**Kick-off memo: small pneumatic parallel gripper**

Our handling-arm customers need a pneumatic two-finger parallel gripper to move small flat-sided metal parts between fixtures. They buy the arm from us and the gripper elsewhere. We plan 6,000 a year and aim for a works cost of 120 euros with fingers.

**Work**
- Parts are 6 to 14 mm wide and 25 mm high, up to 0.7 kg, held by friction.
- The two fingers move equally and oppositely, 6 mm each, at 150 mm/s.
- At 6 bar each finger closes with 67.5 N and opens with 55 N, measured at its tip.
- The tips reach at least 50 mm below the gripper's body.
- One finger must bear 170 N along its length.
- Duty is two shifts, one cycle every 2 s.

**Limits**
- Below the mounting face: 70 mm across the open fingers, 35 mm front to back, 110 mm high, without hose fittings.
- Mass with fingers: 300 g.
- 5 to 90 °C, IP30, filtered air. Parts under pressure must hold 8 bar, the line's relief setting.

**Interfaces**
- The arm's adapter plate has two M4 screws at (16, 5) and (-16, -5) mm from its centre, each in a 6 H7 seat 2 mm deep. It has air openings at (-6.4, 3.5) and (-15.4, 3.5), which some customers use instead of hoses.
- Hoses have M5 fittings.
- Customers add their own round 4 mm C-slot magnetic switch to sense the stroke. They want it upright or lying.
- The arm carries the 5/2 valve, and a check valve that keeps the grip if the supply fails.

Processes and suppliers are open.

---

**1. What the grip asks of the drive and guide**

At a friction of 0.1, two faces at 67.5 N hold 2 × 0.1 × 67.5 = 13.5 N. The part weighs 0.7 × 9.81 = 6.9 N, so the margin is about two at rest. An upward acceleration of 13.5 / 0.7 - 9.81 = 9.5 m/s² uses it up, so the arm's figure must be asked for.

The harder load is the lever. I put the tips 60 mm below the body and drive the jaws about 10 mm above its lower face. Each jaw then sees 67.5 × 70 = 4.7 N m of tilt. This moment settles the guide.

**2. Two long slides, side by side**

- *In line:* each slide gets half the body. Even a body 70 mm long leaves (70 - 12) / 2 = 29 mm a slide, and lengthening a 180 g, 40 mm body in proportion gives 315 g before fingers. That is over the limit.
- *Side by side:* a 40 mm body holds slides 32.75 mm long. I take this. The body is 40 × 26 × 39 mm.

Each finger post must stand in the middle of the body's depth, so its far half passes 1 mm under the other slide.

**3. Rollers, because a plain slide eats the grip**

A plain slide at friction 0.1 loses about 2 × 0.1 × 4,725 / 33 = 29 N of each jaw's 67.5 N. Crossed rollers avoid that.

- Each jaw has two rows at the wall, 4 and 11 mm up. A shared row lies between the jaws at 6.3 mm, between the wall rows, so that preload cannot tip the slides.
- Rollers are 2 × 1.9 mm: twelve in each wall cage, ten in the middle one, 58 in all. They are graded to make each row 0.001 mm tight.
- A wall cage is 29.4 mm long and moves 3 mm against its jaw. That needs 32.4 mm of the slide's 32.75 mm.
- With 80 N at a tip I estimate 140 N on the hardest-pressed roller, against a static rating of 570 N.

**4. One oval piston and a crossed wedge**

- *Two pistons tied by a pinion:* without any losses each needs 67.5 / 0.6 = 112.5 mm², a 12 mm bore. Side by side with three 2.5 mm walls that is 31.5 mm, and a switch bracket brings it to about 37 mm; the limit is 35. Stacked they fit, but a second bore, piston and seal plus toothed parts work against the cost aim.
- *One piston along the body's axis with a wedge:* one bore, and the wedge also keeps the jaws in step. I take this.

The wedge has one 45° rib a side, crossed, each in a slot in one jaw. A 6 mm piston stroke moves each jaw 6 mm, so the summed jaw force equals the piston force before losses.

The bore is 27 × 16 mm with round ends: π × 8² + 16 × 11 = 377 mm², or 226 N at 6 bar. The 6 mm rod leaves 349 mm² and 209 N. The full face closes the jaws. A round bore of equal area is 21.9 mm across. In a block 26 mm deep it leaves about 2 mm of wall near the middle, too little for the lying bracket's 3.9 mm deep screw hole there.

I allow 15 N for seals. At friction 0.1 the ribs pass 0.9 / 1.1 of the rest: 211 × 0.82 = 173 N. Friction at the head brings my estimate to 158 N closing and 145 N opening. The brief needs 135 and 110 N. I size the structure for 80 N a finger, since the jaws can really give that.

**5. Keeping the grip centred**

If one finger meets the part first, it pushes the wedge sideways. The wedge's head therefore has round ends, 12.97 mm across, running in a 13 mm bore between two cheeks that hang from the housing's roof. The rod hole is ground in line with it. The head's flat sides bear on the jaws and take the twist of the two ribs.

If a fixture still holds the part, the first finger bears the jaws' whole force, about 158 N. Post, finger and rollers must be worked out for this before release.

**6. The post and the finger**

Only the near half of the post joins its slide. The root is about 8 × 5.5 mm, so 80 × 60 / (8 × 5.5² / 6) = 119 MPa nominal. At the 1 mm radius of the step I estimate 295 MPa, so that root is case-hardened with the slide.

The finger is aluminium 6061. Across its screw hole it sees about 80 × 54 / (10.7 × 7² / 6) = 49 MPa, and near 60 MPa with the back's rounded edges. One M5 screw clamps it. A round pin locates it and a diamond pin only clocks it, so any finger fits any jaw. The grip gap runs from 4.5 to 16.5 mm.

**7. Air and sealing in a short cylinder**

The cylinder block is 7075, hard anodised, with the bore polished to Ra 0.2 for the seal. Air enters below and above the piston seal's travel, so the seal crosses no port. At 150 mm/s the piston needs 377 × 150 = 57 cm³/s, which is 32 m/s in a 1.5 mm passage.

The bore's end wall is 3.4 mm thick. At 8 bar, away from ports, it bends at about 0.8 × 16² / (2 × 3.4²) = 9 MPa. An acetal cover closes the mouth. Its two seal seats are open below and the housing shuts them, so it moulds without undercuts.

**8. Processes at 6,000 a year**

- *Housing, jaws, wedge:* 16MnCr5, metal injection moulded, tapped soft, case-hardened, then ground only where something runs. Cutting the housing from a 40 × 26 × 20 mm block starts with 163 g of steel and leaves roughly 60 g. The cost aim decides for moulding. It asks for even walls, hence the housing's outer pockets and the jaws' coring.
- *Roller retainers:* moulded the same way. *Cage stops:* stamped.
- *Block, piston, fingers:* milled aluminium.
- *Cover, switch bracket:* injection moulded.
- *Centring sleeves:* turned. *Label:* die cut.

**9. Bought parts and lines**

Bought: cages and rollers, six seals, screws, pins, port plugs and two magnets. The magnets are N42H, rated to 120 °C, because the gripper works at 90 °C. Both lie north up so that their fields add at the switch.

Two hoses enter M5 ports on one end. The direct ports in the mounting face leave the factory plugged. The switch lead runs outside with the hoses.

**Assembly**

1. Press the body pins into the housing. Hook the wedge into one jaw, lay in the middle cage and add the other jaw.
2. With the channel uppermost, lower this group in, the rod through the roof.
3. Screw on the cage stops, feed in the wall cages from the tails, then fit the retainers. The rear cages set the preload; push them with 50 N at most.
4. Fit the cover with its seals over the rod.
5. Bond the magnets and fit the seal to the piston. Set it on the rod's flats, lay in the screw's O-ring and tighten the screw to 1.1 N m.
6. Plug the direct ports, lay the sleeves in their seats and lower the block. The housing's pins enter it before the piston reaches the bore. Tighten four M2.5 screws.
7. Add port rings, label and bracket, then the pinned fingers. Test for leaks and stroke.

**Service**

Fingers come off with one screw each. The piston seal is reached by lifting the block. Housing, jaws and rollers are a graded set and are replaced together.

**Check against the brief**

| Target | Verdict |
|---|---|
| 67.5 N closing, 55 N opening a finger | To be tested; estimates 79 and 72 N |
| 6 mm a finger, equal and opposite | Met: 6 mm of piston stroke on 45° ribs moves each jaw 6 mm |
| 150 mm/s | To be tested |
| Parts 6 to 14 mm wide, 25 mm high | Met: gap 4.5 to 16.5 mm, flat face 32 mm long |
| 0.7 kg by friction | To be tested with the grip force; at friction 0.1 the rated force holds 13.5 N against 6.9 N |
| Reach 50 mm | Met up to 6 bar: 60 mm |
| 170 N along one finger | To be tested; hardest-pressed roller estimated under 350 N |
| 70 × 35 × 110 mm | Met: 63.5 × 31.1 × 99 mm |
| 300 g | To be weighed; estimate 248 g |
| 8 bar in pressure parts | To be tested |
| 5 to 90 °C, IP30, duty | To be tested; fatigue of post and finger to be worked out at 28,800 cycles a day (two 8-hour shifts), over a service life still to be agreed |
| Plate, hoses, switch both ways | Fit met: M4 and 6 mm seats at (16, 5) and (-16, -5), air at the plate's two openings, M5 ports, 4.1 mm switch channel with screw holes for both ways; the switch's signal to be tested |
| 6,000 a year | Processes chosen for it |
| 120 euros | Not costed; served by the single bore, moulded steel parts and stamped stops; quotes must come in before moulds are ordered |

**Trade-offs and open points**

- These fingers are for 6 bar at most. Above that their permitted length falls in proportion, to 45 mm at 8 bar, short of the 50 mm asked. This stays open: ask the customer for a regulator set to 6 bar, or strengthen posts and fingers.
- The upper finger pin leaves only about 0.75 mm of metal to the top edge of finger and post. The screw's friction must carry the load: at 0.1 that takes 170 / 0.1 = 1,700 N of clamp, for which a tightening torque is still to be set.
- The housing's pockets leave about 0.8 mm behind the track grooves, stiffened by the ribs between pockets. Their stress and deflection under the rollers are still to be worked out.
- The wedge does not lock itself. The grip depends on the arm's check valve.

design.py (build123d, millimetres) builds the pieces and their assembly, and ends with product, the parts list, where each made piece names the folder of its shop programs. Its other words: bodies: what moves as one, the first standing still; joins: how the copies of a body hold; joints: a tree, each at 0 in the pose drawn; stops: copies that meet at the end of a range; loops: pins that close a linkage; couples: gears, screws, belts and cables; order: each copy with the way it comes from, and how far; show: about six seconds of the product at work; stands: false if it is held, hung or bolted down; mounted: what a wall, door or bench holds; along: threaded on before the wire is fixed; planet: wheels on a carrier; part_of: the larger machine; yearly: how many are made in a year; spec: the ratings, loads, sizes and flows of such a product; drives: what moves each axis; tools: tool points with their payload; tolerances: datums, sizes and fits that matter, by piece. Part 1 of 2:

FILE: design.py
"""Pneumatic two-finger parallel gripper, size 40: oval piston, wedge hook, two base jaws on crossed rollers."""

from math import atan2, cos, degrees, hypot, pi, radians, sin, sqrt, tan

from build123d import *


# Body
LENGTH, WIDTH = 40, 26
BLOCK_H, HOUSING_H = 19, 20
STROKE = 6  # of each jaw, and of the piston
CORNER = 0.5  # chamfer on the upright edges
EDGE_BREAK, LEAD_IN = 0.2, 0.3
PITCH = {1.6: 0.35, 2.5: 0.45, 3: 0.5, 4: 0.7, 5: 0.8}  # ISO metric coarse threads
PIN_FIT = 0.02  # a pin is this tight in one piece, and this loose in the other

# Piston, rod and cover
BORE_R, BORE_SPAN = 8, 11  # oval bore 27 x 16
COVER_R, COVER_SEAT, COVER_T, COVER_PLAY = 8.7, 4, 2.6, 0.15  # the seat is deeper than the cover, and lets the air in below the bore
COVER_RIB_W, COVER_RIB_PLAY = 1.25, 0.1  # two ribs reach up to the seat's shoulder
GATE_FLAT = 0.4  # on one end of the cover's lip; the gate's vestige stands on it, clear of the seat
COVER_PEGS = [(-9.5, 0), (9.5, 0)]  # clock the cover on the housing
PEG_D, PEG_H, PEG_HOLE_D, PEG_HOLE = 2, 1.2, 2.2, 1.5
ROD_D, ROD_PLAY, ROD_CLEAR_D = 6, 0.03, 6.3
PISTON_FOOT, PISTON_DISC, PISTON_CROWN, PISTON_PLAY = 1.5, 4.4, 1.1, 0.1
PISTON_BOSS_D, PISTON_FOOT_D = 9.5, 12  # stops above and below; the foot reaches past the rod seal's seat
FLATS, FLATS_L, FLATS_PLAY = 4.6, 1.8, 0.02  # two flats on the rod's end clock the piston
ROD_SOCKET, SOCKET_R, SOCKET_LEAD = 2.7, 1.1, 1
PISTON_HOLE_D, PISTON_CBORE_D, PISTON_CBORE = 3.2, 7.2, 1.8
SCREW_SEAL_D, SCREW_SEAL_SEAT = 5.3, 0.8  # for an O-ring 3 x 1 under the piston screw's flange
MAGNET_D, MAGNET_H, MAGNET_SEAT_D = 5, 3, 5.1
MAGNETS = [(7, -3), (-7, 3)]
PISTON_H = PISTON_FOOT + PISTON_DISC + PISTON_CROWN
PISTON_SEAL_Z = PISTON_FOOT + PISTON_DISC / 2
BORE_DEPTH = COVER_T + PISTON_H + STROKE
GATE_X = BORE_SPAN / 2 + COVER_R - COVER_PLAY - GATE_FLAT

# Seals: cord, radial room, width of the seat
PISTON_CORD, PISTON_GLAND, PISTON_GROOVE = 1.5, 1.25, 2
ROD_CORD, ROD_GLAND, ROD_GROOVE = 1.5, 1.25, 1.8
COVER_CORD, COVER_GLAND, COVER_GROOVE = 1, 0.75, 1.5
SEAL_RAMP_ANGLE = 30  # lead-in that a seal passes
SEAL_RAMP = LEAD_IN / tan(radians(SEAL_RAMP_ANGLE))
SEAL_RA = 0.2  # of the faces on which seals slide: the bore, hard anodised and then polished, and the ground rod

# Air: M5 side ports (the upper closes, the lower opens) and M3 direct ports; heights from the joint face
PORT_Y, PORT_ZS = -7, (13.8, 3.3)
PORT_THREAD, PORT_DRILL = 5, 6.3
PASSAGE_D, PASSAGE_Y, PASSAGE_ZS, PASSAGE_DEPTH = 1.5, -6, (14.6, 3.1), 11.5  # the piston seal crosses neither mouth
DIRECT_CLOSE, DIRECT_OPEN = (-6.4, 3.5), (-15.4, 3.5)
DIRECT_SEAT_D, DIRECT_SEAT, DIRECT_THREAD, DIRECT_DRILL = 5.3, 0.75, 4.9, 16  # seat for an O-ring 3 x 1
NOTCH_D, NOTCH_W, NOTCH_REACH = 10, 1.3, 2.5  # joins the long drilling to the cover's seat, below the piston seal's ramp

# Mounting face: M4, with 6 H7 seats for centring sleeves, which the arm's adapter plate shuts in
MOUNTS = [(16, 5), (-16, -5)]
MOUNT_THREAD, MOUNT_DRILL = 10, 11.5
SLEEVE_D, SLEEVE_BORE, SLEEVE_H, SLEEVE_SEAT, SLEEVE_PLAY = 6, 4.2, 4, 2.1, 0.02

# Joint of block and housing: four M2.5 screws and two pins
BODY_SCREWS = [(x, y) for x in (-11.5, 11.5) for y in (-9.5, 9.5)]
BODY_CLEAR_D, BODY_CBORE_D, BODY_CBORE = 2.7, 4.8, 2.6
BODY_THREAD, BODY_DRILL = 4.3, 5
BODY_PINS = [(-8, -10.7), (8, 10.7)]
BODY_PIN_D, BODY_PIN_L, BODY_PIN_PILOT_D = 2, 10, 1.8
BODY_PIN_SEAT, BODY_PIN_ROOM, BODY_PIN_DRILL = 4.2, 6.3, 7  # pressed into the housing; finished and drilled in the block
BODY_PIN_FLOAT = 0.15  # each way: the second pin stands in a slot that points at the first, and only clocks the block

# Front of the block: groove and M1.6 threads for a round 4 mm magnetic switch, upright or lying
GROOVE_Z, GROOVE_W, GROOVE_DEPTH = 14.7, 4, 0.4
SWITCH_X, SWITCH_TO_SCREWS = 3.7, 4.8
BRACKET_SCREW_Z, BRACKET_PITCH, SPARE_X = 6.2, 9, -6.7
BRACKET_SCREWS = [(SWITCH_X + SWITCH_TO_SCREWS, BRACKET_SCREW_Z + k * BRACKET_PITCH) for k in (0, 1)]
SPARE_HOLES = [(SPARE_X + k * BRACKET_PITCH, GROOVE_Z - SWITCH_TO_SCREWS) for k in (0, 1)]  # the lying bracket is held through the same two bosses
BRACKET_THREAD, BRACKET_DRILL = 3.3, 3.9
SPIGOT_D, SPIGOT_SEAT_D = 2.8, 3.1  # the bracket's upper screw clamps through a spigot: on the groove's floor or, lying, in a seat

# Guide housing; heights from its lower face
CHANNEL_W, CHANNEL_H = 18, 13.8
RIB_CHAMFER, JOINT_CHAMFER = 1.7, 0.3
POCKET_W, POCKET_PITCH, POCKET_H, POCKET_DEPTH, POCKET_R = 7.5, 9.5, 11.5, 2, 1.5
SIDE_HOLE_D, SIDE_HOLE_SPAN, SIDE_HOLE_Z = 3.3, 32, 16.2  # side mounting with M3 screws
ROOF_POCKET_L, ROOF_POCKET_W, ROOF_POCKET_R, ROOF_T = 25, 14, 0.8, 1.5
ROOF_Z = HOUSING_H - ROOF_T
LABEL_L, LABEL_H, LABEL_T, LABEL_Z = 26, 7, 0.2, 15.7
ROOT_R = 0.5  # inside corners of hardened pieces
STEEL_DRAFT, PLASTIC_DRAFT = 0.25, 1

# Crossed roller guide
ROLLER_D, ROLLER_L, ROLLER_CHAMFER, ROLLER_PITCH = 2, 1.9, 0.15, 2.4
CAGE_END, CAGE_W, CAGE_T, CAGE_PLAY = 1.5, 4.2, 0.4, 0.06
WALL_ROLLERS = [-45, 45] * 6  # tilts: each roller lies square to the last
MIDDLE_ROLLERS = [45, -45] * 5
PRELOAD = 0.001  # each row is this tight, set by the grade of its rollers
SEAM = 0.4  # between sill and wall, and between the sills
GAP = 0.6  # above the sills, where the cages run
WALL_ROWS = (4, 11)
MIDDLE_ROW = 6.3  # between the wall rows, so that preload cannot tip the slides
CAGE_X = 1.1  # middle of a jaw's wall cages when closed
ROOT_GROOVE_W, ROOT_GROOVE_ANGLE, ROOT_GROOVE_R = 0.4, 25, 0.1  # moulded along each track's root, for the wheel's corner
TRACK_LEAD, TRACK_LEAD_L = 0.1, 0.8  # each flank falls away at both ends of a track, to let the rollers in
ROW_Y = (CHANNEL_W - GAP) / 2
TRACK_SIDE = ROLLER_D - PRELOAD  # of the square that two V-tracks enclose
TRACK_HALF = TRACK_SIDE / sqrt(2)
HOUSING_TRACKS = [(y, z) for y in (-ROW_Y, ROW_Y) for z in WALL_ROWS]
JAW_TRACKS = [(-ROW_Y, z) for z in WALL_ROWS] + [(0, MIDDLE_ROW)]

# Wedge hook, from the middle of its head
WEDGE_ANGLE = 45
HEAD_D, HEAD_W, HEAD_H, HEAD_Z = 13, 6.2, 3.6, 10.4
RIB_W, RIB_H, RIB_L = 3, 2, 7
RIB_PLAY, HEAD_PLAY = 0.04, 0.03  # ground; the head's sides bear the twist that the two jaws put on the wedge
TIP_PLAY, HEAD_ROOM = 0.2, 0.3  # as moulded
ROD_THREAD, ROD_DRILL, PISTON_SCREW_L = 6.3, 7.8, 8  # M3
ROD_TOP = HOUSING_H + COVER_T + ROD_SOCKET - HEAD_Z

# Two cheeks hang from the housing's roof between the jaws; the round ends of the wedge's head run in them
CHEEK_W, CHEEK_SPAN, CHEEK_Z, CHEEK_ROOT_R = 3.6, 18, 8.7, 0.3
CHEEK_TAPER = 0.05  # a side

# Base jaw: the front slide, which carries the left post, as it stands closed; heights from the housing's lower face
SILL_OUT, SILL_IN, SILL_H = SEAM - CHANNEL_W / 2, -SEAM / 2, 1.1
SLIDE_OUT, SLIDE_IN, SLIDE_H = GAP - CHANNEL_W / 2, -GAP / 2, CHANNEL_H - 0.3
POST_IN, POST_T, POST_W, POST_H = 8.25, 5.5, 16, 12
POST_CLEAR, POST_CHAMFER, POST_FILLET = 1, 0.4, 0.8
FINGER_SCREW_Z = -6  # M5
DIAMOND_PIN, ROUND_PIN = FINGER_PINS = [(-5, -3), (5, 3)]  # y and z from the screw
FINGER_PIN_D, FINGER_PIN_L, FINGER_PIN_IN_POST = 2.5, 8, 3.5
DIAMOND_D, DIAMOND_L, DIAMOND_LAND, DIAMOND_ANGLE = 2.49, 3.7, 0.5, 30  # the lower pin's head only clocks the finger, and lets the holes' distance stray 0.07
DIAMOND_TURN = degrees(atan2(*ROUND_PIN))  # its lands stand square to the line between the pins
LUG_X, LUG_OUT, LUG_TOP = (-2, 12), -6.7, ROOF_Z - 0.3
OUTER_CORING = (2.5, 7.5, 20, 2.8, 2.2)  # x, z, length, height, depth
INNER_CORING = (5, 2.9, 25, 2.6, 2.2)
POST_OUT = POST_IN + POST_T
RECESS_X, RECESS_R = -7.5, 1.3
RECESS_Y, RECESS_Z, SLOT_Y = HEAD_W / 2 + HEAD_PLAY, HEAD_Z - HEAD_H / 2 - HEAD_ROOM, HEAD_W / 2 + RIB_H + TIP_PLAY
REBATE_Y = CHEEK_W / 2 + HEAD_ROOM
QUILL_D, RELIEF = 2.5, 0.15  # the slot is jig-ground with a pin wheel, which runs out in a wider foot
SLOT_START = RECESS_Z + QUILL_D / 2 * (1 - sin(radians(WEDGE_ANGLE)))  # where that wheel leaves the lower flank

# Roller retainer at a slide's tail, and cage stop at its head; each stands on the sill's end, which keeps it from turning
RETAINER_T, RETAINER_PLAY, RETAINER_HOLE_D = 1, 0.2, 2.7
PAD_L, PAD_H, PAD_T = 8, 4.3, 1.2
DIMPLE_D, DIMPLE_DEPTH, DIMPLE_Z = 1.6, 0.1, 4.3
RETAINER_THREAD, RETAINER_DRILL = 4.6, 5.4  # M2.5
CAGE_STOP_T, CAGE_STOP_R, CAGE_STOP_THREAD, CAGE_STOP_DRILL = 0.91, 0.5, 3.9, 4.7  # M2.5
RETAINER_Y, RETAINER_Z = (SILL_OUT + SILL_IN) / 2, sum(WALL_ROWS) / 2
TAIL = LENGTH / 2 - RETAINER_T
TAB_TIP = RETAINER_PLAY * sqrt(2) - ROW_Y - TRACK_HALF

# Finger; x from the gripping face, z from the tip
REACH = 60  # housing to fingertip
GRIP_GAP = 4.5  # closed
FINGER_L, FINGER_W, FINGER_T = 59, 18.5, 16
TIP_W, KNEE_Z, KNEE_R = 7.5, 22.5, 10
STEP_Z, STEP_ANGLE, STEP_R_IN, STEP_R_OUT = 34, 15, 4.2, 2.5
GRIP_W, BEVEL_ANGLE, BEVEL_R = 7, 30, 4
BACK_R, INNER_R, HEEL_R = 3, 1.5, 1
FINGER_HOLE_D = 5.3
WINDOW_X, SEAT_X, SEAT_Z = POST_IN - GRIP_GAP / 2, POST_OUT - GRIP_GAP / 2, REACH - POST_H - 0.1
SEAT_SCREW_Z = REACH + FINGER_SCREW_Z
SEAT_PINS = [(-y, SEAT_SCREW_Z + z) for y, z in FINGER_PINS]

# Sensor bracket; x from the switch's axis, y from the block's face, z from its lower end
BRACKET_Z, BRACKET_H = -0.7, 18.2
BAR_W, BAR_T, BAR_CHAMFER = 6.3, 5.1, 0.5
FLANGE_X, FLANGE_T, FLANGE_R = 7.1, 2, 0.8
BOSS_W, BOSS_H, BOSS_T = 4.4, 4.2, 3.3
SWITCH_W, SWITCH_R, STOP_T, STOP_OPENING = 4.1, 1.5, 1, 2.2  # for a round 4 mm C-slot switch
BRACKET_HOLE_D, SCALLOP_D = 1.8, 3.6
WINDOW_W, WINDOWS = 1.5, [(6.3, 5.4), (14.7, 3)]  # middle, length
BOSSES = [(SWITCH_TO_SCREWS, z - BRACKET_Z) for x, z in BRACKET_SCREWS]
THIRD_HOLE = (SWITCH_TO_SCREWS, 1.9)  # takes no screw on this size of gripper

# Heights in the product
HOUSING_Z = REACH
JOINT_Z = HOUSING_Z + HOUSING_H
TOP_Z = JOINT_Z + BLOCK_H
PISTON_Z = JOINT_Z + COVER_T

# Each cage's place and rollers: front, rear, middle
CAGES = [((-way * CAGE_X, way * ROW_Y, HOUSING_Z + z), WALL_ROLLERS) for way in (-1, 1) for z in WALL_ROWS] + [((0, 0, HOUSING_Z + MIDDLE_ROW), MIDDLE_ROLLERS)]

UP = (Align.CENTER, Align.CENTER, Align.MIN)
DOWN = (Align.CENTER, Align.CENTER, Align.MAX)


def oval(radius):
    """The bore's outline, at any radius."""
    with BuildSketch(mode=Mode.PRIVATE) as plan:
        SlotCenterToCenter(BORE_SPAN, 2 * radius)
    return plan.sketch


def outline():
    """The body seen from above."""
    with BuildSketch(mode=Mode.PRIVATE) as plan:
        Rectangle(LENGTH, WIDTH)
        chamfer(plan.vertices(), CORNER)
    return plan.sketch


def tracks(places, half=TRACK_HALF):
    """The squares, standing on a corner, in which rows of crossed rollers run."""
    with BuildSketch(mode=Mode.PRIVATE) as squares:
        with Locations(*places):
            RegularPolygon(half, 4)
    return squares.sketch


def root_grooves(places):
    """The tapered grooves in both roots of each square."""
    taper = tan(radians(ROOT_GROOVE_ANGLE))
    point = TRACK_HALF - ROOT_GROOVE_W / 2 + ROOT_GROOVE_W / 2 / taper
    with BuildSketch(mode=Mode.PRIVATE) as grooves:
        with Locations(*places):
            Polygon((-point, 0), (0, -point * taper), (point, 0), (0, point * taper), align=None)
        fillet(grooves.vertices(), ROOT_GROOVE_R)
    return grooves.sketch


def track_mouths(places, x0, x1):
    """The lead-ins at both ends of tracks that run from x0 to x1."""
    with BuildPart(mode=Mode.PRIVATE) as mouths:
        for place in places:
            for end, inward in ((x0, 1), (x1, -1)):
                for x, half in ((end, TRACK_HALF + TRACK_LEAD * sqrt(2)), (end + inward * TRACK_LEAD_L, TRACK_HALF)):
                    with BuildSketch(Plane.YZ.offset(x)):
                        add(tracks([place], half))
                loft()
    return mouths.part


def cage_pockets(tilts):
    """Each roller's place along its cage, and its tilt."""
    return [((k - (len(tilts) - 1) / 2) * ROLLER_PITCH, tilt) for k, tilt in enumerate(tilts)]


def slant(width, z0, z1):
    """A band at the wedge angle through the origin, between two heights."""
    lean, half = tan(radians(WEDGE_ANGLE)), width / 2 / cos(radians(WEDGE_ANGLE))
    with BuildSketch(mode=Mode.PRIVATE) as band:
        Polygon((z0 * lean - half, z0), (z0 * lean + half, z0), (z1 * lean + half, z1), (z1 * lean - half, z1), align=None)
    return band.sketch


def tap_drill(d):
    return d - PITCH[d]


def notch_centre():
    """Middle of the round notch that opens the cover's seat toward the long drilling."""
    dx, dy = DIRECT_OPEN[0] + BORE_SPAN / 2, DIRECT_OPEN[1]
    out = (BORE_R + NOTCH_REACH - NOTCH_D / 2) / hypot(dx, dy)
    return dx * out - BORE_SPAN / 2, dy * out


def pin_slot(width):
    """The second body pin's slot, along the line between the pins."""
    (x0, y0), (x1, y1) = BODY_PINS
    with BuildSketch(mode=Mode.PRIVATE) as slot:
        with Locations((x1, y1)):
            SlotCenterToCenter(2 * BODY_PIN_FLOAT, width, rotation=degrees(atan2(y1 - y0, x1 - x0)))
    return slot.sketch


def make_cylinder_block():
    with BuildPart() as block:
        extrude(outline(), BLOCK_H)
        chamfer(block.edges().group_by(Axis.Z)[0] + block.edges().group_by(Axis.Z)[-1], EDGE_BREAK)
        # Cover seat and bore, each with a ramp for its seal
        for radius, mouth, depth in ((COVER_R, 0, COVER_SEAT), (BORE_R, COVER_SEAT, BORE_DEPTH)):
            extrude(oval(radius), depth, mode=Mode.SUBTRACT)
            with BuildSketch(Plane.XY.offset(mouth)):
                add(oval(radius + LEAD_IN))
            extrude(amount=SEAL_RAMP, taper=SEAL_RAMP_ANGLE, mode=Mode.SUBTRACT)
        # Side ports and their passages
        with Locations(Plane.YZ.offset(LENGTH / 2)):
            with Locations(*[(PORT_Y, z) for z in PORT_ZS]):
                CounterSinkHole(5 / 2, (5 + EDGE_BREAK) / 2, PORT_THREAD, 90)
                Hole(tap_drill(5) / 2, PORT_DRILL)
            with Locations(*[(PASSAGE_Y, z) for z in PASSAGE_ZS]):
                Hole(PASSAGE_D / 2, PASSAGE_DEPTH)
        # Mounting face: body screws, sleeve seats, direct ports
        with Locations((0, 0, BLOCK_H)):
            with Locations(*BODY_SCREWS):
                CounterBoreHole(BODY_CLEAR_D / 2, BODY_CBORE_D / 2, BODY_CBORE)
            with Locations(*MOUNTS):
                CounterSinkHole(SLEEVE_D / 2, SLEEVE_D / 2 + EDGE_BREAK, SLEEVE_SEAT, 90)
                Hole(4 / 2, MOUNT_THREAD)
                Hole(tap_drill(4) / 2, MOUNT_DRILL)
            with Locations(DIRECT_CLOSE, DIRECT_OPEN):
                CounterBoreHole(3 / 2, DIRECT_SEAT_D / 2, DIRECT_SEAT, DIRECT_THREAD)
            with Locations(DIRECT_OPEN):
                Hole(tap_drill(3) / 2, DIRECT_DRILL)
        with Locations((*notch_centre(), COVER_SEAT)):
            Cylinder(NOTCH_D / 2, NOTCH_W, align=DOWN, mode=Mode.SUBTRACT)
        # A hole and a slot for the pins in the joint face
        with Locations(Pos(BODY_PINS[0]) * Rot(180, 0, 0)):
            CounterSinkHole((BODY_PIN_D + PIN_FIT) / 2, BODY_PIN_D / 2 + LEAD_IN, BODY_PIN_ROOM, 90)
        extrude(pin_slot(BODY_PIN_D + PIN_FIT), BODY_PIN_ROOM, mode=Mode.SUBTRACT)
        extrude(pin_slot(BODY_PIN_D + 2 * LEAD_IN), LEAD_IN, taper=45, mode=Mode.SUBTRACT)
        with Locations(*[Pos(x, y) * Rot(180, 0, 0) for x, y in BODY_PINS]):
            Hole(BODY_PIN_PILOT_D / 2, BODY_PIN_DRILL)
        # Switch groove and the bracket's threads
        with Locations(Plane.XZ.offset(WIDTH / 2)):
            with Locations((0, GROOVE_Z)):
                Box(LENGTH, GROOVE_W, GROOVE_DEPTH, align=DOWN, mode=Mode.SUBTRACT)
            with Locations(*BRACKET_SCREWS, *SPARE_HOLES):
                Hole(1.6 / 2, BRACKET_THREAD)
                Hole(tap_drill(1.6) / 2, BRACKET_DRILL)
            with Locations(SPARE_HOLES[1]):
                Hole(SPIGOT_SEAT_D / 2, GROOVE_DEPTH)
    return block.part


def side_pocket():
    """One pocket of the housing's front, from the foot of its floor; it widens toward the fingers."""
    with BuildPart(mode=Mode.PRIVATE) as pocket:
        with BuildSketch():
            Rectangle(POCKET_W, 2 * POCKET_DEPTH, align=(Align.CENTER, Align.MAX))
        extrude(amount=POCKET_H, taper=STEEL_DRAFT)
        fillet(pocket.edges().group_by(Axis.Z)[-1].filter_by(Axis.Y), POCKET_R)
        fillet(pocket.faces().sort_by(Axis.Y)[-1].edges().filter_by_position(Axis.Z, 1, POCKET_H + 1), ROOT_R)
    return pocket.part


def cheeks():
    """The web that hangs from the roof, before the bore for the wedge's head parts it in two."""
    with BuildPart(mode=Mode.PRIVATE) as web:
        for z, length, width in ((CHEEK_Z, CHEEK_SPAN, CHEEK_W - 2 * CHEEK_TAPER), (CHANNEL_H, ROOF_POCKET_L, CHEEK_W)):
            with BuildSketch(Plane.XY.offset(z)):
                Rectangle(length, width)
        loft()
        with Locations((0, 0, CHANNEL_H)):
            Box(ROOF_POCKET_L, CHEEK_W, ROOF_Z - CHANNEL_H, align=UP)
    return web.part


def make_guide_housing():
    lane_w = (ROOF_POCKET_W - CHEEK_W) / 2
    with BuildPart() as housing:
        with BuildSketch(Plane.XY.offset(HOUSING_H)):
            add(outline())
        extrude(amount=-HOUSING_H, taper=STEEL_DRAFT)
        chamfer(housing.edges().group_by(Axis.Z)[-1], JOINT_CHAMFER)
        # Channel with four V-tracks, and the chamfer on the ribs' ends
        with BuildSketch(Plane.YZ):
            RectangleRounded(CHANNEL_W, 2 * CHANNEL_H, ROOT_R)
            add(tracks(HOUSING_TRACKS))
            add(root_grooves(HOUSING_TRACKS))
            with Locations((-WIDTH / 2, 0), (WIDTH / 2, 0)):
                RegularPolygon(RIB_CHAMFER, 4)
        extrude(amount=LENGTH / 2, both=True, mode=Mode.SUBTRACT)
        add(track_mouths(HOUSING_TRACKS, -LENGTH / 2, LENGTH / 2), mode=Mode.SUBTRACT)
        # Four pockets a side
        with Locations(Rot(0, 0, 0), Rot(0, 0, 180)):
            with Locations(*[(k * POCKET_PITCH, POCKET_DEPTH - WIDTH / 2) for k in (-1.5, -0.5, 0.5, 1.5)]):
                add(side_pocket(), mode=Mode.SUBTRACT)
        # A lane in the roof for each jaw's lug, and the cheeks between them
        with BuildSketch():
            with GridLocations(0, CHEEK_W + lane_w, 1, 2):
                RectangleRounded(ROOF_POCKET_L, lane_w, ROOF_POCKET_R)
        extrude(amount=ROOF_Z, mode=Mode.SUBTRACT)
        fillet(housing.edges(Select.LAST).group_by(Axis.Z)[-1], ROOT_R)
        add(cheeks())
        # The bores for head and rod are ground in line; together they guide the wedge, and so centre the grip
        with BuildSketch(Plane.XZ) as bore:
            Rectangle(HEAD_D / 2, ROOF_Z, align=Align.MIN)
            fillet(bore.vertices().sort_by_distance((HEAD_D / 2, ROOF_Z))[0], CHEEK_ROOT_R)
            Polygon((0, CHEEK_Z), (HEAD_D / 2 + LEAD_IN, CHEEK_Z), (HEAD_D / 2, CHEEK_Z + LEAD_IN), (0, CHEEK_Z + LEAD_IN), align=None)
        revolve(axis=Axis.Z, mode=Mode.SUBTRACT)
        with Locations(Pos(0, 0, ROOF_Z) * Rot(180, 0, 0)):
            CounterSinkHole(ROD_D / 2, ROD_D / 2 + LEAD_IN, ROOF_T, 90)
        # Joint face
        with Locations((0, 0, HOUSING_H)):
            with Locations(*BODY_SCREWS):
                Hole(2.5 / 2, BODY_THREAD)
                Hole(tap_drill(2.5) / 2, BODY_DRILL)
            with Locations(*BODY_PINS):
                CounterSinkHole((BODY_PIN_D - PIN_FIT) / 2, BODY_PIN_D / 2 + LEAD_IN, BODY_PIN_SEAT, 90)
            with Locations(*COVER_PEGS):
                CounterSinkHole(PEG_HOLE_D / 2, PEG_HOLE_D / 2 + LEAD_IN, PEG_HOLE, 90)
        # Side mounting
        with Locations(Plane.XZ):
            with Locations((-SIDE_HOLE_SPAN / 2, SIDE_HOLE_Z), (SIDE_HOLE_SPAN / 2, SIDE_HOLE_Z)):
                Hole(SIDE_HOLE_D / 2)
    return housing.part


def slot_foot():
    """The slot's wider lower end, in which the wheel runs out; from the middle of the wedge's head."""
    lean = radians(WEDGE_ANGLE)
    start = SLOT_START - HEAD_Z
    with BuildSketch(mode=Mode.PRIVATE) as foot:
        add(slant(RIB_W + 2 * RELIEF, RECESS_Z - HEAD_Z, HEAD_H))
        with Locations(Pos(start * tan(lean) + RIB_W / 2 / cos(lean), start) * Rot(0, 0, -WEDGE_ANGLE)):
            Rectangle(HEAD_D, HEAD_D, align=(Align.CENTER, Align.MAX), mode=Mode.INTERSECT)
    return foot.sketch


def finger_post():
    """Blended into the sill all round; its far half passes under the other slide, from a rounded step."""
    with BuildPart(mode=Mode.PRIVATE) as post:
        with BuildSketch() as plan:
            with Locations((-POST_IN - POST_T / 2, 0)):
                Rectangle(POST_T, POST_W)
            chamfer(plan.vertices(), POST_CHAMFER)
        extrude(amount=-POST_H)
        Box(LENGTH, WIDTH, SILL_H, align=UP)
        fillet(post.faces().filter_by(Plane.XY).sort_by(Axis.Z)[1].inner_wires()[0].edges(), POST_FILLET)
        with BuildSketch(Plane.YZ) as end:
            Polygon((SILL_OUT, -POST_H), (POST_W, -POST_H), (POST_W, -POST_CLEAR), (SILL_IN, -POST_CLEAR), (SILL_IN, SILL_H), (SILL_OUT, SILL_H), align=None)
            fillet(end.vertices().sort_by_distance((SILL_IN, -POST_CLEAR))[0], POST_CLEAR)
        extrude(amount=-POST_OUT - RETAINER_T, mode=Mode.INTERSECT)
    return post.part


def make_base_jaw():
    inner, outer = Plane.XZ.offset(-SLIDE_IN), Plane.XZ.offset(-SLIDE_OUT)
    with BuildPart() as jaw:
        # Sill, with the post under it and the slide on it
        with BuildSketch(Plane.XZ.offset(-SILL_IN)) as sill:
            Rectangle(LENGTH / 2, SILL_H, align=Align.MIN)
            chamfer(sill.vertices().group_by(Axis.X)[-1].sort_by(Axis.Y)[0], POST_CHAMFER)
        extrude(amount=SILL_IN - SILL_OUT)
        add(finger_post())
        with Locations((-POST_OUT, SLIDE_OUT, SILL_H)):
            Box(POST_OUT + TAIL, SLIDE_IN - SLIDE_OUT, SLIDE_H - SILL_H, align=Align.MIN)
        # Lug that carries the slot up into the housing's roof
        with Locations((LUG_X[0], LUG_OUT, SLIDE_H)):
            Box(LUG_X[1] - LUG_X[0], -RECESS_Y - LUG_OUT, LUG_TOP - SLIDE_H, align=Align.MIN)
        # Rebate for the cheeks, and recess for the wedge's head
        with BuildSketch(Plane.YZ):
            with Locations((0, RECESS_Z)):
                RectangleRounded(2 * REBATE_Y, SLIDE_H, ROOT_R, align=(Align.CENTER, Align.MIN))
        extrude(amount=LENGTH, both=True, mode=Mode.SUBTRACT)
        with BuildSketch(Plane.XZ):
            with Locations((RECESS_X, RECESS_Z)):
                RectangleRounded(LUG_X[1] - RECESS_X, SLIDE_H, RECESS_R, align=Align.MIN)
        extrude(amount=RECESS_Y, mode=Mode.SUBTRACT)
        # Slanted slot for the rib, its edges broken
        slot = Pos(0, HEAD_Z) * slant(RIB_W, RECESS_Z - HEAD_Z, LUG_TOP - HEAD_Z)
        mouth = Pos(0, HEAD_Z) * slant(RIB_W + 2 * EDGE_BREAK, RECESS_Z - HEAD_Z, LUG_TOP - HEAD_Z)
        loft([Plane.XZ.offset(RECESS_Y) * mouth, Plane.XZ.offset(RECESS_Y + EDGE_BREAK) * slot], mode=Mode.SUBTRACT)
        with BuildSketch(Plane.XZ):
            add(slot)
            with Locations((0, HEAD_Z)):
                add(slot_foot())
        extrude(amount=SLOT_Y, mode=Mode.SUBTRACT)
        # Roller tracks, open at both ends so that the wheel runs right through
        with BuildSketch(Plane.YZ):
            add(tracks(JAW_TRACKS))
            add(root_grooves(JAW_TRACKS))
        extrude(amount=LENGTH, both=True, mode=Mode.SUBTRACT)
        add(track_mouths(JAW_TRACKS, -POST_OUT, TAIL), mode=Mode.SUBTRACT)
        # Coring that evens the walls
        for face, (x, z, length, height, depth) in ((outer, OUTER_CORING), (inner, INNER_CORING)):
            with BuildSketch(face):
                with Locations((x, z)):
                    RectangleRounded(length, height, 1)
            extrude(amount=depth, both=True, mode=Mode.SUBTRACT)
            fillet(jaw.faces(Select.LAST).filter_by(Plane.XZ).sort_by_distance((x, RETAINER_Y, z))[0].edges(), ROOT_R)
        # Threads for the retainer and the cage stop
        for x, turn, thread, drill in ((TAIL, 90, RETAINER_THREAD, RETAINER_DRILL), (-POST_OUT, -90, CAGE_STOP_THREAD, CAGE_STOP_DRILL)):
            with Locations(Pos(x, RETAINER_Y, RETAINER_Z) * Rot(0, turn, 0)):
                Hole(2.5 / 2, thread)
                Hole(tap_drill(2.5) / 2, drill)
        # Finger seat: M5 and two pin holes
        with Locations(Pos(-POST_OUT, 0, FINGER_SCREW_Z) * Rot(0, -90, 0)):
            Hole(5 / 2, POST_T)
            with Locations(*[(z, y) for y, z in FINGER_PINS]):
                CounterSinkHole((FINGER_PIN_D + PIN_FIT) / 2, FINGER_PIN_D / 2 + LEAD_IN, POST_T, 90)
    return jaw.part


def rod_flats(half):
    """What the two flats take off the rod, seen along x; each runs out in a ramp for the rod seal."""
    foot, out = ROD_TOP - FLATS_L, ROD_D / 2 + 1
    with BuildSketch(mode=Mode.PRIVATE) as flats:
        Polygon((half, foot), (out, foot - (out - half) / tan(radians(SEAL_RAMP_ANGLE))), (out, ROD_TOP + 1), (half - EDGE_BREAK, ROD_TOP + 1), (half - EDGE_BREAK, ROD_TOP), (half, ROD_TOP - EDGE_BREAK), align=None)
        mirror(about=Plane.YZ)
    return flats.sketch


def make_wedge_hook():
    rod_r = (ROD_D - ROD_PLAY) / 2
    with BuildPart() as wedge:
        # Head: round ends for the housing's cheeks, flat sides for the jaws
        Cylinder((HEAD_D - ROD_PLAY) / 2, HEAD_H)
        chamfer(wedge.edges().group_by(Axis.Z)[-1], LEAD_IN)
        Box(HEAD_D, HEAD_W, HEAD_H, mode=Mode.INTERSECT)
        # One rib a side, crossed: going down, they draw the jaws together
        for side in (-1, 1):
            with BuildSketch(Plane(origin=(0, side * HEAD_W / 2, 0), x_dir=(-side, 0, 0), z_dir=(0, side, 0))):
                add(slant(RIB_W - RIB_PLAY, -HEAD_H / 2, HEAD_H / 2))
                Rectangle(RIB_L, HEAD_H, mode=Mode.INTERSECT)
            extrude(amount=RIB_H)
            chamfer(wedge.faces().sort_by(Axis((0, 0, 0), (0, side, 0)))[-1].edges().sort_by(SortBy.LENGTH)[-2:], EDGE_BREAK)
        # Rod, with a ramp for its seal and two flats for the piston
        with BuildSketch(Plane.XZ):
            Polygon((0, HEAD_H / 2), (rod_r, HEAD_H / 2), (rod_r, ROD_TOP - SEAL_RAMP), (rod_r - LEAD_IN, ROD_TOP), (0, ROD_TOP), align=None)
        revolve(axis=Axis.Z)
        with BuildSketch(Plane.YZ):
            add(rod_flats((FLATS - FLATS_PLAY) / 2))
        extrude(amount=ROD_D, both=True, mode=Mode.SUBTRACT)
        with Locations((0, 0, ROD_TOP)):
            CounterSinkHole(3 / 2, PISTON_HOLE_D / 2, ROD_THREAD, 90)
            Hole(tap_drill(3) / 2, ROD_DRILL)
    return wedge.part


def rod_socket():
    """Takes the rod's end: its short sides centre the piston, its long sides clock it on the flats."""
    with BuildSketch(mode=Mode.PRIVATE) as socket:
        RectangleRounded(ROD_D, FLATS, SOCKET_R)
    return socket.sketch


def make_piston():
    with BuildPart() as piston:
        with BuildSketch(Plane.XY.offset(PISTON_FOOT)):
            add(oval(BORE_R - PISTON_PLAY))
        extrude(amount=PISTON_DISC)
        chamfer(piston.edges().group_by(Axis.Z)[-1], LEAD_IN)
        with BuildSketch(Plane.XY.offset(PISTON_SEAL_Z)):
            add(oval(BORE_R))
            add(oval(BORE_R - PISTON_GLAND), mode=Mode.SUBTRACT)
        extrude(amount=PISTON_GROOVE / 2, both=True, mode=Mode.SUBTRACT)
        # Bosses that end the stroke and leave room for the air
        Cylinder(PISTON_BOSS_D / 2, PISTON_H, align=UP)
        Cylinder(PISTON_FOOT_D / 2, PISTON_FOOT, align=UP)
        extrude(rod_socket(), ROD_SOCKET, mode=Mode.SUBTRACT)
        chamfer(piston.faces().sort_by(Axis.Z)[0].inner_wires()[0].edges(), SOCKET_LEAD)
        # The screw's flange bears on metal, round the seat of its seal
        with Locations((0, 0, PISTON_H)):
            CounterBoreHole(PISTON_HOLE_D / 2, PISTON_CBORE_D / 2, PISTON_CBORE)
            Hole(SCREW_SEAL_D / 2, PISTON_CBORE + SCREW_SEAL_SEAT)
        with Locations((0, 0, PISTON_H - PISTON_CROWN)):
            with Locations(*MAGNETS):
                Hole(MAGNET_SEAT_D / 2, MAGNET_H)
    return piston.part


def make_cylinder_cover():
    """Closes the bore and stops the piston; the housing backs it and shuts both of its seal seats."""
    with BuildPart() as cover:
        extrude(oval(COVER_R - COVER_GLAND), COVER_GROOVE)
        with BuildSketch(Plane.XY.offset(COVER_GROOVE)):
            add(oval(COVER_R - COVER_PLAY))
            with Locations((GATE_X, 0)):
                Rectangle(COVER_R, WIDTH, align=(Align.MIN, Align.CENTER), mode=Mode.SUBTRACT)
        extrude(amount=COVER_T - COVER_GROOVE)
        # Ribs along the straight sides keep it down, and leave the ends open for the air
        with BuildSketch(Plane.XY.offset(COVER_T)):
            with GridLocations(0, 2 * (COVER_R - COVER_PLAY) - COVER_RIB_W, 1, 2):
                Rectangle(BORE_SPAN, COVER_RIB_W)
        extrude(amount=COVER_SEAT - COVER_RIB_PLAY - COVER_T)
        with Locations(*COVER_PEGS):
            Cylinder(PEG_D / 2, PEG_H, align=DOWN)
        Hole(ROD_CLEAR_D / 2)
        Hole(ROD_D / 2 + ROD_GLAND, ROD_GROOVE)
    return cover.part


def end_plate(inner):
    """Corners of a plate that closes a slide's tracks, x across the slide and y up from its screw; two tabs sweep the wall's tracks."""
    half = SILL_OUT - TAB_TIP
    tabs = [corner for z in reversed(WALL_ROWS) for corner in ((SILL_OUT, z + half), (TAB_TIP, z), (SILL_OUT, z - half))]
    return [(y - RETAINER_Y, z - RETAINER_Z) for y, z in [(SILL_OUT, SILL_H), (inner, SILL_H), (inner, SLIDE_H), (SILL_OUT, SLIDE_H), *tabs]]


def make_roller_retainer():
    """z out of the slide's tail. It reaches the channel's middle, and so stops the middle cage too."""
    with BuildPart() as retainer:
        with BuildSketch():
            Polygon(*end_plate(0), align=None)
        extrude(amount=RETAINER_T)
        with Locations((SILL_OUT - RETAINER_Y + PAD_L / 2, 0, RETAINER_T)):
            Box(PAD_L, PAD_H, PAD_T, align=UP)
        with Locations((0, DIMPLE_Z, RETAINER_T)):
            Hole(DIMPLE_D / 2, DIMPLE_DEPTH)
        Hole(RETAINER_HOLE_D / 2)
    return retainer.part


def make_cage_stop():
    """Closes the tracks at the slide's head"""
    with BuildPart() as stop:
        with BuildSketch() as plate:
            Polygon(*end_plate(SLIDE_IN), align=None)
            fillet(plate.vertices(), CAGE_STOP_R)
        extrude(amount=CAGE_STOP_T)
        Hole(RETAINER_HOLE_D / 2)
    return stop.part


def finger_profile():
    """The finger seen from the front, before its seat and heel are cut."""
    step_top = STEP_Z + WINDOW_X * tan(radians(STEP_ANGLE))
    knee, hollow, shoulder = (FINGER_W, KNEE_Z), (WINDOW_X, step_top), (0, STEP_Z)
    with BuildSketch(mode=Mode.PRIVATE) as profile:
        Polygon((0, 0), (TIP_W, 0), knee, (FINGER_W, FINGER_L), (WINDOW_X, FINGER_L), hollow, shoulder, align=None)
        for corner, radius in ((knee, KNEE_R), (hollow, STEP_R_IN), (shoulder, STEP_R_OUT)):
            fillet(profile.vertices().sort_by_distance(corner)[0], radius)
    return profile.sketch


def finger_section():
    """The finger seen from its tip: blended bevels beside the gripping face."""
    bevel_x = (FINGER_T - GRIP_W) / 2 * tan(radians(BEVEL_ANGLE))
    side = [(0, -GRIP_W / 2), (bevel_x, -FINGER_T / 2), (FINGER_W + 1, -FINGER_T / 2)]
    with BuildSketch(mode=Mode.PRIVATE) as section:
        Polygon(*side, *[(x, -y) for x, y in reversed(side)], align=None)
        fillet(section.vertices().filter_by_position(Axis.X, -1, WINDOW_X), BEVEL_R)
    return section.sketch


def make_finger():
    with BuildPart() as finger:
        with BuildSketch(Plane.XZ):
            add(finger_profile())
        extrude(amount=FINGER_T / 2, both=True)
        # Rounded edges along the back, and along the window and its step
        for radius, x0, x1 in ((BACK_R, SEAT_X, FINGER_W), (INNER_R, 0, WINDOW_X)):
            rims = finger.faces().sort_by(Axis.Y)[0].edges() + finger.faces().sort_by(Axis.Y)[-1].edges()
            fillet(rims.filter_by_position(Axis.Z, 1, FINGER_L - 1).filter_by_position(Axis.X, x0 - 0.1, x1 + 0.1), radius)
        extrude(finger_section(), FINGER_L, mode=Mode.INTERSECT)
        # Seat for the post, and the rounded heel
        with BuildSketch(Plane.XZ):
            with Locations((0, SEAT_Z)):
                Rectangle(SEAT_X, FINGER_L - SEAT_Z, align=Align.MIN)
            with Locations((FINGER_W - HEEL_R, FINGER_L - HEEL_R)):
                Rectangle(HEEL_R, HEEL_R, align=Align.MIN)
                Circle(HEEL_R, mode=Mode.SUBTRACT)
        extrude(amount=FINGER_T, both=True, mode=Mode.SUBTRACT)
        with Locations(Plane.YZ.offset(SEAT_X)):
            with Locations((0, SEAT_SCREW_Z)):
                Hole(FINGER_HOLE_D / 2)
            with Locations(*SEAT_PINS):
                Hole((FINGER_PIN_D - PIN_FIT) / 2)
    return finger.part


def switch_channel():
    """Room for a round 4 mm magnetic switch, with a stop at its lower end; the switch's own set screw clamps it against the roof."""
    with BuildPart(mode=Mode.PRIVATE) as channel:
        with BuildSketch(Plane.XY.offset(STOP_T)):
            RectangleRounded(SWITCH_W, 2 * SWITCH_W, SWITCH_R)
        extrude(amount=BRACKET_H - STOP_T)
        Box(SWITCH_W, 2 * STOP_OPENING, STOP_T, align=UP)
    return channel.part


def make_sensor_bracket():
    with BuildPart() as bracket:
        # Bar over the switch, scalloped for the screw heads
        with BuildSketch(Plane.XZ):
            Rectangle(BAR_W, BRACKET_H, align=(Align.CENTER, Align.MIN))
        extrude(amount=BAR_T, taper=PLASTIC_DRAFT)
        chamfer(bracket.edges().group_by(Axis.Y)[0], BAR_CHAMFER)
        for places, floor in ((BOSSES, BOSS_T), ([THIRD_HOLE], FLANGE_T)):
            with BuildSketch(Plane.XZ.offset(floor)):
                with Locations(*places):
                    Circle(SCALLOP_D / 2)
            extrude(amount=BAR_T, mode=Mode.SUBTRACT)
        # Flange with two screw bosses
        with BuildSketch(Plane.XZ) as flange:
            with Locations((SWITCH_W / 2, 0)):
                Rectangle(FLANGE_X - SWITCH_W / 2, BRACKET_H, align=Align.MIN)
            fillet(flange.vertices().group_by(Axis.X)[-1], FLANGE_R)
        extrude(amount=FLANGE_T, taper=PLASTIC_DRAFT)
        with BuildSketch(Plane.XZ.offset(FLANGE_T)):
            with Locations(*BOSSES):
                RectangleRounded(BOSS_W, BOSS_H, FLANGE_R)
        extrude(amount=BOSS_T - FLANGE_T, taper=PLASTIC_DRAFT)
        with BuildSketch(Plane.XZ):
            with Locations(BOSSES[1]):
                Circle(SPIGOT_D / 2)
        extrude(amount=-GROOVE_DEPTH, taper=PLASTIC_DRAFT)
        add(switch_channel(), mode=Mode.SUBTRACT)
        # Windows for the switch's lamp and clamp, and the screw holes
        with BuildSketch(Plane.XZ):
            for z, length in WINDOWS:
                with Locations((0, z)):
                    SlotOverall(length, WINDOW_W, rotation=90)
            with Locations(*BOSSES, THIRD_HOLE):
                Circle(BRACKET_HOLE_D / 2)
        extrude(amount=BAR_T, both=True, mode=Mode.SUBTRACT)
    return bracket.part


def make_label():
    """Self-adhesive film, left blank."""
    with BuildPart() as label:
        with BuildSketch():
            SlotOverall(LABEL_L, LABEL_H)
        extrude(amount=LABEL_T)
    return label.part


def make_centring_sleeve():
    with BuildPart() as sleeve:
        Cylinder((SLEEVE_D - SLEEVE_PLAY) / 2, SLEEVE_H, align=UP)
        chamfer(sleeve.edges().filter_by(GeomType.CIRCLE), LEAD_IN)
        Hole(SLEEVE_BORE / 2)
    return sleeve.part


# Bought parts


def make_cap_screw(d, length):
    """ISO 4762."""
    head, key = {1.6: (3, 1.5), 2.5: (4.5, 2), 3: (5.5, 2.5), 5: (8.5, 4)}[d]
    with BuildPart() as screw:
        Cylinder(head / 2, d, align=UP)
        Cylinder(d / 2, length, align=DOWN)
        chamfer(screw.edges().group_by(Axis.Z)[-1], 0.1 * d)
        chamfer(screw.edges().group_by(Axis.Z)[0], 0.12 * d)
        with BuildSketch(Plane.XY.offset(d)):
            RegularPolygon(key / 2, 6, major_radius=False)
        extrude(amount=-0.55 * d, mode=Mode.SUBTRACT)
    return screw.part


def make_button_screw(d, length):
    """ISO 7380: M2.5 plain, M3 with a flange."""
    rim, rim_h, dome, height, key, depth = {2.5: (4.7, 0.25, 4.7, 1.4, 1.5, 0.8), 3: (6.9, 0.7, 5.2, 1.65, 2, 1.05)}[d]
    with BuildPart() as screw:
        Cylinder(d / 2, length, align=DOWN)
        chamfer(screw.edges().group_by(Axis.Z)[0], 0.12 * d)
        Cylinder(rim / 2, rim_h, align=UP)
        with BuildSketch(Plane.XZ):
            with BuildLine():
                Polyline((0.6 * key, height), (0, height), (0, rim_h), (dome / 2, rim_h))
                RadiusArc((dome / 2, rim_h), (0.6 * key, height), -d)
            make_face()
        revolve(axis=Axis.Z)
        with BuildSketch(Plane.XY.offset(height)):
            RegularPolygon(key / 2, 6, major_radius=False)
        extrude(amount=-depth, mode=Mode.SUBTRACT)
    return screw.part


def make_port_plug():
    """ISO 4026 M3 x 3, set with thread sealant."""
    with BuildPart() as plug:
        Cylinder(3 / 2, 3, align=DOWN)
        chamfer(plug.edges().group_by(Axis.Z)[0], 0.36)
        with BuildSketch():
            RegularPolygon(1.5 / 2, 6, major_radius=False)
        extrude(amount=-1.2, mode=Mode.SUBTRACT)
    return plug.part


def make_pin(d, length):
    """ISO 2338."""
    with BuildPart() as pin:
        Cylinder(d / 2, length, align=UP)
        chamfer(pin.edges().filter_by(GeomType.CIRCLE), 0.1 * d)
    return pin.part


def make_diamond_pin():
    """A round shank, and a head that is relieved to two lands, on y."""
    land, tip = DIAMOND_LAND / 2, sqrt(DIAMOND_D**2 - DIAMOND_LAND**2) / 2
    waist = land + tip * tan(radians(DIAMOND_ANGLE))
    with BuildPart() as pin:
        Cylinder(DIAMOND_D / 2, DIAMOND_L, align=UP)
        chamfer(pin.edges().group_by(Axis.Z)[0], 0.1 * FINGER_PIN_D)
        with BuildSketch():
            Polygon((waist, 0), (land, tip), (land, DIAMOND_D), (-land, DIAMOND_D), (-land, tip), (-waist, 0), align=None)
            mirror(about=Plane.XZ)
        extrude(amount=DIAMOND_L, mode=Mode.INTERSECT)
        with Locations((0, 0, DIAMOND_L)):
            Cylinder(FINGER_PIN_D / 2, FINGER_PIN_L - DIAMOND_L, align=UP)
        chamfer(pin.edges().group_by(Axis.Z)[-1], 0.1 * FINGER_PIN_D)
    return pin.part


def make_magnet():
    with BuildPart() as magnet:
        Cylinder(MAGNET_D / 2, MAGNET_H, align=UP)
        chamfer(magnet.edges().filter_by(GeomType.CIRCLE), EDGE_BREAK)
    return magnet.part


def make_o_ring(bore, cord):
    with BuildPart() as ring:
        Torus((bore + cord) / 2, cord / 2)
    return ring.part


def make_oval_ring(radius, cord):
    """An O-ring as it lies round the oval."""
    with BuildPart() as ring:
        with BuildSketch(Plane.YZ.offset(BORE_SPAN / 2)):
            with Locations((radius, 0)):
                Circle(cord / 2)
        sweep(path=oval(radius).wire())
    return ring.part


def make_rod_seal():
    """Four-lobed ring."""
    lobe = ROD_CORD / 5
    with BuildPart() as ring:
        with BuildSketch(Plane.XZ):
            with Locations(((ROD_D + ROD_GLAND) / 2, 0)):
                Rectangle(ROD_CORD - 1.2 * lobe, ROD_CORD - 1.2 * lobe)
                with GridLocations(ROD_CORD - 2 * lobe, ROD_CORD - 2 * lobe, 2, 2):
                    Circle(lobe)
        revolve(axis=Axis.Z)
    return ring.part


def make_roller():
    with BuildPart() as roller:
        Cylinder(ROLLER_D / 2, ROLLER_L)
        chamfer(roller.edges().filter_by(GeomType.CIRCLE), ROLLER_CHAMFER)
    return roller.part


def make_roller_cage(tilts):
    """A strip along x, with a pocket for each roller."""
    with BuildPart() as cage:
        Box((len(tilts) - 1) * ROLLER_PITCH + 2 * CAGE_END, CAGE_T, CAGE_W)
        with Locations(*[Location((x, 0, 0), (tilt, 0, 0)) for x, tilt in cage_pockets(tilts)]):
            Cylinder((ROLLER_D + CAGE_PLAY) / 2, ROLLER_L + CAGE_PLAY, mode=Mode.SUBTRACT)
    return cage.part

if __name__ == "__main__":
    jaw, finger, retainer = make_base_jaw(), make_finger(), make_roller_retainer()
    cage, roller, cage_stop, stop_screw = make_roller_cage(WALL_ROLLERS), make_roller(), make_cage_stop(), make_button_screw(2.5, 4)
    finger_screw, retainer_screw = make_cap_screw(5, 12), make_cap_screw(2.5, 6)
    body_screw, bracket_screw = make_cap_screw(2.5, 20), make_cap_screw(1.6, 6)
    finger_pin, diamond_pin, body_pin = make_pin(FINGER_PIN_D, FINGER_PIN_L), make_diamond_pin(), make_pin(BODY_PIN_D, BODY_PIN_L)
    magnet, plug, port_ring, sleeve = make_magnet(), make_port_plug(), make_o_ring(3, 1), make_centring_sleeve()

    sides = [Pos(0, 0, HOUSING_Z), Pos(0, 0, HOUSING_Z) * Rot(0, 0, 180)]  # left jaw, right jaw
    tail = Plane.YZ.offset(TAIL).location * Pos(RETAINER_Y, RETAINER_Z)
    head = Pos(-POST_OUT - CAGE_STOP_T, RETAINER_Y, RETAINER_Z)
    pin_tips = Pos(FINGER_PIN_IN_POST - POST_OUT, 0, FINGER_SCREW_Z)
    to_left, to_front = Rot(0, -90, 0), Rot(90, 0, 0)

    assembly = Compound(children=[
        Pos(0, 0, JOINT_Z) * make_cylinder_block(),  # Cylinder block-1
        Pos(0, 0, HOUSING_Z) * make_guide_housing(),  # Guide housing-1
        Pos(0, 0, JOINT_Z) * make_cylinder_cover(),  # Cylinder cover-1
        Pos(0, 0, JOINT_Z + COVER_GROOVE / 2) * make_oval_ring(COVER_R - COVER_GLAND / 2, COVER_CORD),  # Cover seal-1
        Pos(0, 0, JOINT_Z + ROD_GROOVE / 2) * make_rod_seal(),  # Rod seal-1
        *[Pos(x, y, TOP_Z - BODY_CBORE) * body_screw for x, y in BODY_SCREWS],  # Body screw
        *[Pos(x, y, JOINT_Z - BODY_PIN_SEAT) * body_pin for x, y in BODY_PINS],  # Body pin
        *[Pos(x, y, TOP_Z - DIRECT_SEAT) * plug for x, y in (DIRECT_CLOSE, DIRECT_OPEN)],  # Port plug
        *[Pos(x, y, TOP_Z - DIRECT_SEAT + 1 / 2) * port_ring for x, y in (DIRECT_CLOSE, DIRECT_OPEN)],  # Port ring
        *[Pos(x, y, TOP_Z - SLEEVE_SEAT) * sleeve for x, y in MOUNTS],  # Centring sleeve
        Pos(SWITCH_X, -WIDTH / 2, JOINT_Z + BRACKET_Z) * make_sensor_bracket(),  # Sensor bracket-1
        *[Pos(x, -WIDTH / 2 - BOSS_T, JOINT_Z + z) * to_front * bracket_screw for x, z in BRACKET_SCREWS],  # Bracket screw
        Pos(0, -WIDTH / 2, HOUSING_Z + LABEL_Z) * to_front * make_label(),  # Label-1
        Pos(0, 0, PISTON_Z) * make_piston(),  # Piston-1
        Pos(0, 0, PISTON_Z + PISTON_SEAL_Z) * make_oval_ring(BORE_R - PISTON_GLAND / 2, PISTON_CORD),  # Piston seal-1
        Pos(0, 0, PISTON_Z + PISTON_H - PISTON_CBORE - SCREW_SEAL_SEAT / 2) * make_o_ring(3, 1),  # Screw seal-1
        Pos(0, 0, PISTON_Z + PISTON_H - PISTON_CBORE) * make_button_screw(3, PISTON_SCREW_L),  # Piston screw-1
        *[Pos(x, y, PISTON_Z + PISTON_H - PISTON_CROWN - MAGNET_H) * magnet for x, y in MAGNETS],  # Magnet
        Pos(0, 0, HOUSING_Z + HEAD_Z) * make_wedge_hook(),  # Wedge hook-1
        *[side * jaw for side in sides],  # Base jaw
        *[Pos(place) * cage for place, tilts in CAGES[:-1]],  # Roller cage
        Pos(0, 0, HOUSING_Z + MIDDLE_ROW) * make_roller_cage(MIDDLE_ROLLERS),  # Middle cage-1
        *[Pos(place) * Location((x, 0, 0), (tilt, 0, 0)) * roller for place, tilts in CAGES for x, tilt in cage_pockets(tilts)],  # Roller
        *[side * head * Plane.YZ.location * cage_stop for side in sides],  # Cage stop
        *[side * head * to_left * stop_screw for side in sides],  # Stop screw
        *[side * tail * retainer for side in sides],  # Roller retainer
        *[side * tail * Pos(0, 0, RETAINER_T + PAD_T) * retainer_screw for side in sides],  # Retainer screw
        *[side * Pos(-GRIP_GAP / 2, 0, -REACH) * Rot(0, 0, 180) * finger for side in sides],  # Finger
        *[side * Pos(-GRIP_GAP / 2 - FINGER_W, 0, FINGER_SCREW_Z) * to_left * finger_screw for side in sides],  # Finger screw
        *[side * pin_tips * Pos(0, *ROUND_PIN) * to_left * finger_pin for side in sides],  # Finger pin
        *[side * pin_tips * Pos(0, *DIAMOND_PIN) * to_left * Rot(0, 0, DIAMOND_TURN) * diamond_pin for side in sides],  # Diamond pin
    ])

# Ratings. The full piston face (377 mm2) closes with 226 N at 6 bar and the rod side opens with 209 N. The wedge passes
# this on one to one. Less 15 N for the seals and a greased friction of 0.1 at ribs and head, the jaws give 158 N closing
# and 145 N opening, summed; they are rated at 135 N and 110 N, and keep that up to a friction of 0.15.
# These fingers are for 6 bar at most; above that the permitted length falls in proportion. With 80 N at a fingertip:
# - the hardest-pressed roller bears 140 N (2000 MPa) of its static rating of 570 N, and 345 N with all of a jaw's rated loads on top;
# - the case-hardened root of the post bears 295 MPa at its step;
# - a finger that meets the part first pushes the wedge's head on one cheek with 180 N, or 18 MPa.
# The piston screw's 2 kN put 170 MPa on the piston, a third of its yield.
BAR, MOST_BAR = 6, 8
CLOSING_AREA = pi * BORE_R**2 + 2 * BORE_R * BORE_SPAN
OPENING_AREA = CLOSING_AREA - pi * ROD_D**2 / 4
JAW_NEWTONS, AXIAL_NEWTONS, PAYLOAD_KG = 67.5, 170, 0.7
GRIP_POINT = [-GRIP_GAP / 2, 0, STEP_Z / 2]
FINGERTIP = [-GRIP_GAP / 2, 0, 1]

STEEL = "case-hardening steel 16MnCr5"
JAWS = {1: "left jaw", 2: "right jaw"}
CAGE_UNIT = {"bought": "crossed roller cage strip, rollers 2 x 1.9 at a pitch of 2.4, cut to length", "finish": "steel"}
# Each cage: its body, and the jaw that carries it along
ROWS = [(f"{level} {place} cage", jaw) for place, jaw in (("front", 1), ("rear", 2)) for level in ("lower", "upper")] + [("body", None)]
WALL_CAGES = [(n, name, jaw) for n, (name, jaw) in enumerate(ROWS, 1) if jaw]
# Each roller: its number, its cage's row, its middle and its axis
ROLLING = [
    (n * len(WALL_ROLLERS) + k, ROWS[n], [x + along, y, z], [0, -sin(radians(tilt)), cos(radians(tilt))])
    for n, ((x, y, z), tilts) in enumerate(CAGES)
    for k, (along, tilt) in enumerate(cage_pockets(tilts), 1)
]


def filled_cage(n):
    """The copies of a cage and its rollers."""
    return [f"Roller cage-{n}" if ROWS[n - 1][1] else "Middle cage-1"] + [f"Roller-{k}" for k, row, *_ in ROLLING if row == ROWS[n - 1]]


product = {
    "name": "Pneumatic two-finger parallel gripper, size 40",
    "yearly": 6000,
    "pieces": {
        "Cylinder block": {"folder": "cylinder_block", "material": "aluminium 7075-T6", "finish": "#a79d74 hard anodised aluminium"},
        "Guide housing": {"folder": "guide_housing", "material": STEEL, "finish": "#6c6c72 phosphated steel"},
        "Base jaw": {"folder": "base_jaw", "material": STEEL, "finish": "#7c7c80 phosphated steel"},
        "Wedge hook": {"folder": "wedge_hook", "material": STEEL, "finish": "blackened steel"},
        "Piston": {"folder": "piston", "material": "aluminium 7075-T6", "finish": "anodised aluminium"},
        "Cylinder cover": {"folder": "cylinder_cover", "material": "acetal (POM)", "finish": "white plastic"},
        "Roller retainer": {"folder": "roller_retainer", "material": STEEL, "finish": "#6c6c72 phosphated steel"},
        "Cage stop": {"folder": "cage_stop", "material": "steel DC01", "finish": "#6c6c72 phosphated steel"},
        "Finger": {"folder": "finger", "material": "aluminium 6061-T6", "finish": "#505256 anodised aluminium"},
        "Sensor bracket": {"folder": "sensor_bracket", "material": "PA6-GF30", "finish": "#38383b plastic"},
        "Label": {"folder": "label", "material": "PET", "finish": "#1c3468 plastic"},
        "Centring sleeve": {"folder": "centring_sleeve", "material": "stainless steel 303", "finish": "stainless steel"},
        # The cages are made to order, with rollers graded in steps of 0.001; housing, jaws and rollers stay together as a set
        "Roller cage": {**CAGE_UNIT, "material": "stainless spring steel 301", "grams": 0.2},
        "Middle cage": {**CAGE_UNIT, "material": "stainless spring steel 301", "grams": 0.17},
        "Roller": {**CAGE_UNIT, "material": "bearing steel 100Cr6", "grams": 0.045},
        "Piston seal": {"bought": "O-ring 20 x 1.5 NBR", "material": "rubber NBR", "finish": "black rubber"},
        "Cover seal": {"bought": "O-ring 22 x 1 NBR", "material": "rubber NBR", "finish": "black rubber"},
        "Rod seal": {"bought": "X-ring 6 x 1.5 NBR", "material": "rubber NBR", "finish": "black rubber"},
        "Screw seal": {"bought": "ORING 3x1", "material": "rubber NBR"},
        "Port ring": {"bought": "ORING 3x1", "material": "rubber NBR"},
        "Magnet": {"bought": "MAGNET 5x3", "material": "NdFeB N42H", "finish": "chrome", "grams": 0.44},  # rated to 120 C; magnetised along its axis, the north face marked
        "Port plug": {"bought": "ISO4026 M3x3"},
        "Body screw": {"bought": "ISO4762 M2.5x20"},
        "Piston screw": {"bought": "flanged button head screw M3 x 8, ISO 7380-2", "material": "bolt steel 23MnB4", "finish": "blackened steel", "grams": 0.7, "threads": [{"male": True, "d": 3, "pitch": PITCH[3], "from": [0, 0, 0], "to": [0, 0, -PISTON_SCREW_L]}]},
        "Stop screw": {"bought": "ISO7380 M2.5x4", "finish": "blackened steel"},
        "Retainer screw": {"bought": "ISO4762 M2.5x6", "finish": "stainless steel"},
        "Bracket screw": {"bought": "ISO4762 M1.6x6", "finish": "stainless steel"},
        "Finger screw": {"bought": "ISO4762 M5x12", "finish": "blackened steel"},
        "Body pin": {"bought": "ISO2338 2x10"},
        "Finger pin": {"bought": "ISO2338 2.5x8"},
        "Diamond pin": {"bought": "diamond locating pin 2.5 x 8, hardened, shank ground to m6", "material": "tool steel O1", "finish": "steel", "grams": 0.26},
    },
    "bodies": {
        "body": ["Cylinder block-1", "Guide housing-1"],
        "piston": ["Piston-1", "Piston seal-1", "Screw seal-1", "Piston screw-1", "Magnet-1", "Magnet-2", "Wedge hook-1"],
        "left jaw": ["Base jaw-1", "Roller retainer-1", "Retainer screw-1", "Cage stop-1", "Stop screw-1", "Finger-1", "Finger screw-1", "Finger pin-1", "Diamond pin-1"],
        "right jaw": ["Base jaw-2", "Roller retainer-2", "Retainer screw-2", "Cage stop-2", "Stop screw-2", "Finger-2", "Finger screw-2", "Finger pin-2", "Diamond pin-2"],
        **{name: [f"Roller cage-{n}"] for n, name, jaw in WALL_CAGES},
        **{f"roller {n}": [f"Roller-{n}"] for n, *_ in ROLLING},
    },
    # Sleeves and port rings come loose with the gripper, and lie in their seats until the adapter plate shuts them in.
    # Every screw goes in with medium thread locker. Tracks, wedge, cheeks, bore and seals get food-grade PTFE grease, NLGI 2.
    "joins": [
        *[[f"Body pin-{k}", "Guide housing-1", "press"] for k in (1, 2)],
        *[[f"Centring sleeve-{k}", "Cylinder block-1", "rests"] for k in (1, 2)],
        *[[f"Port ring-{k}", "Cylinder block-1", "rests"] for k in (1, 2)],
        *[[f"{pin}-{k}", f"Finger-{k}", "press"] for pin in ("Finger pin", "Diamond pin") for k in (1, 2)],
        *[[f"Magnet-{k}", "Piston-1", "glue"] for k in (1, 2)],
        ["Label-1", "Guide housing-1", "glue"],
    ],
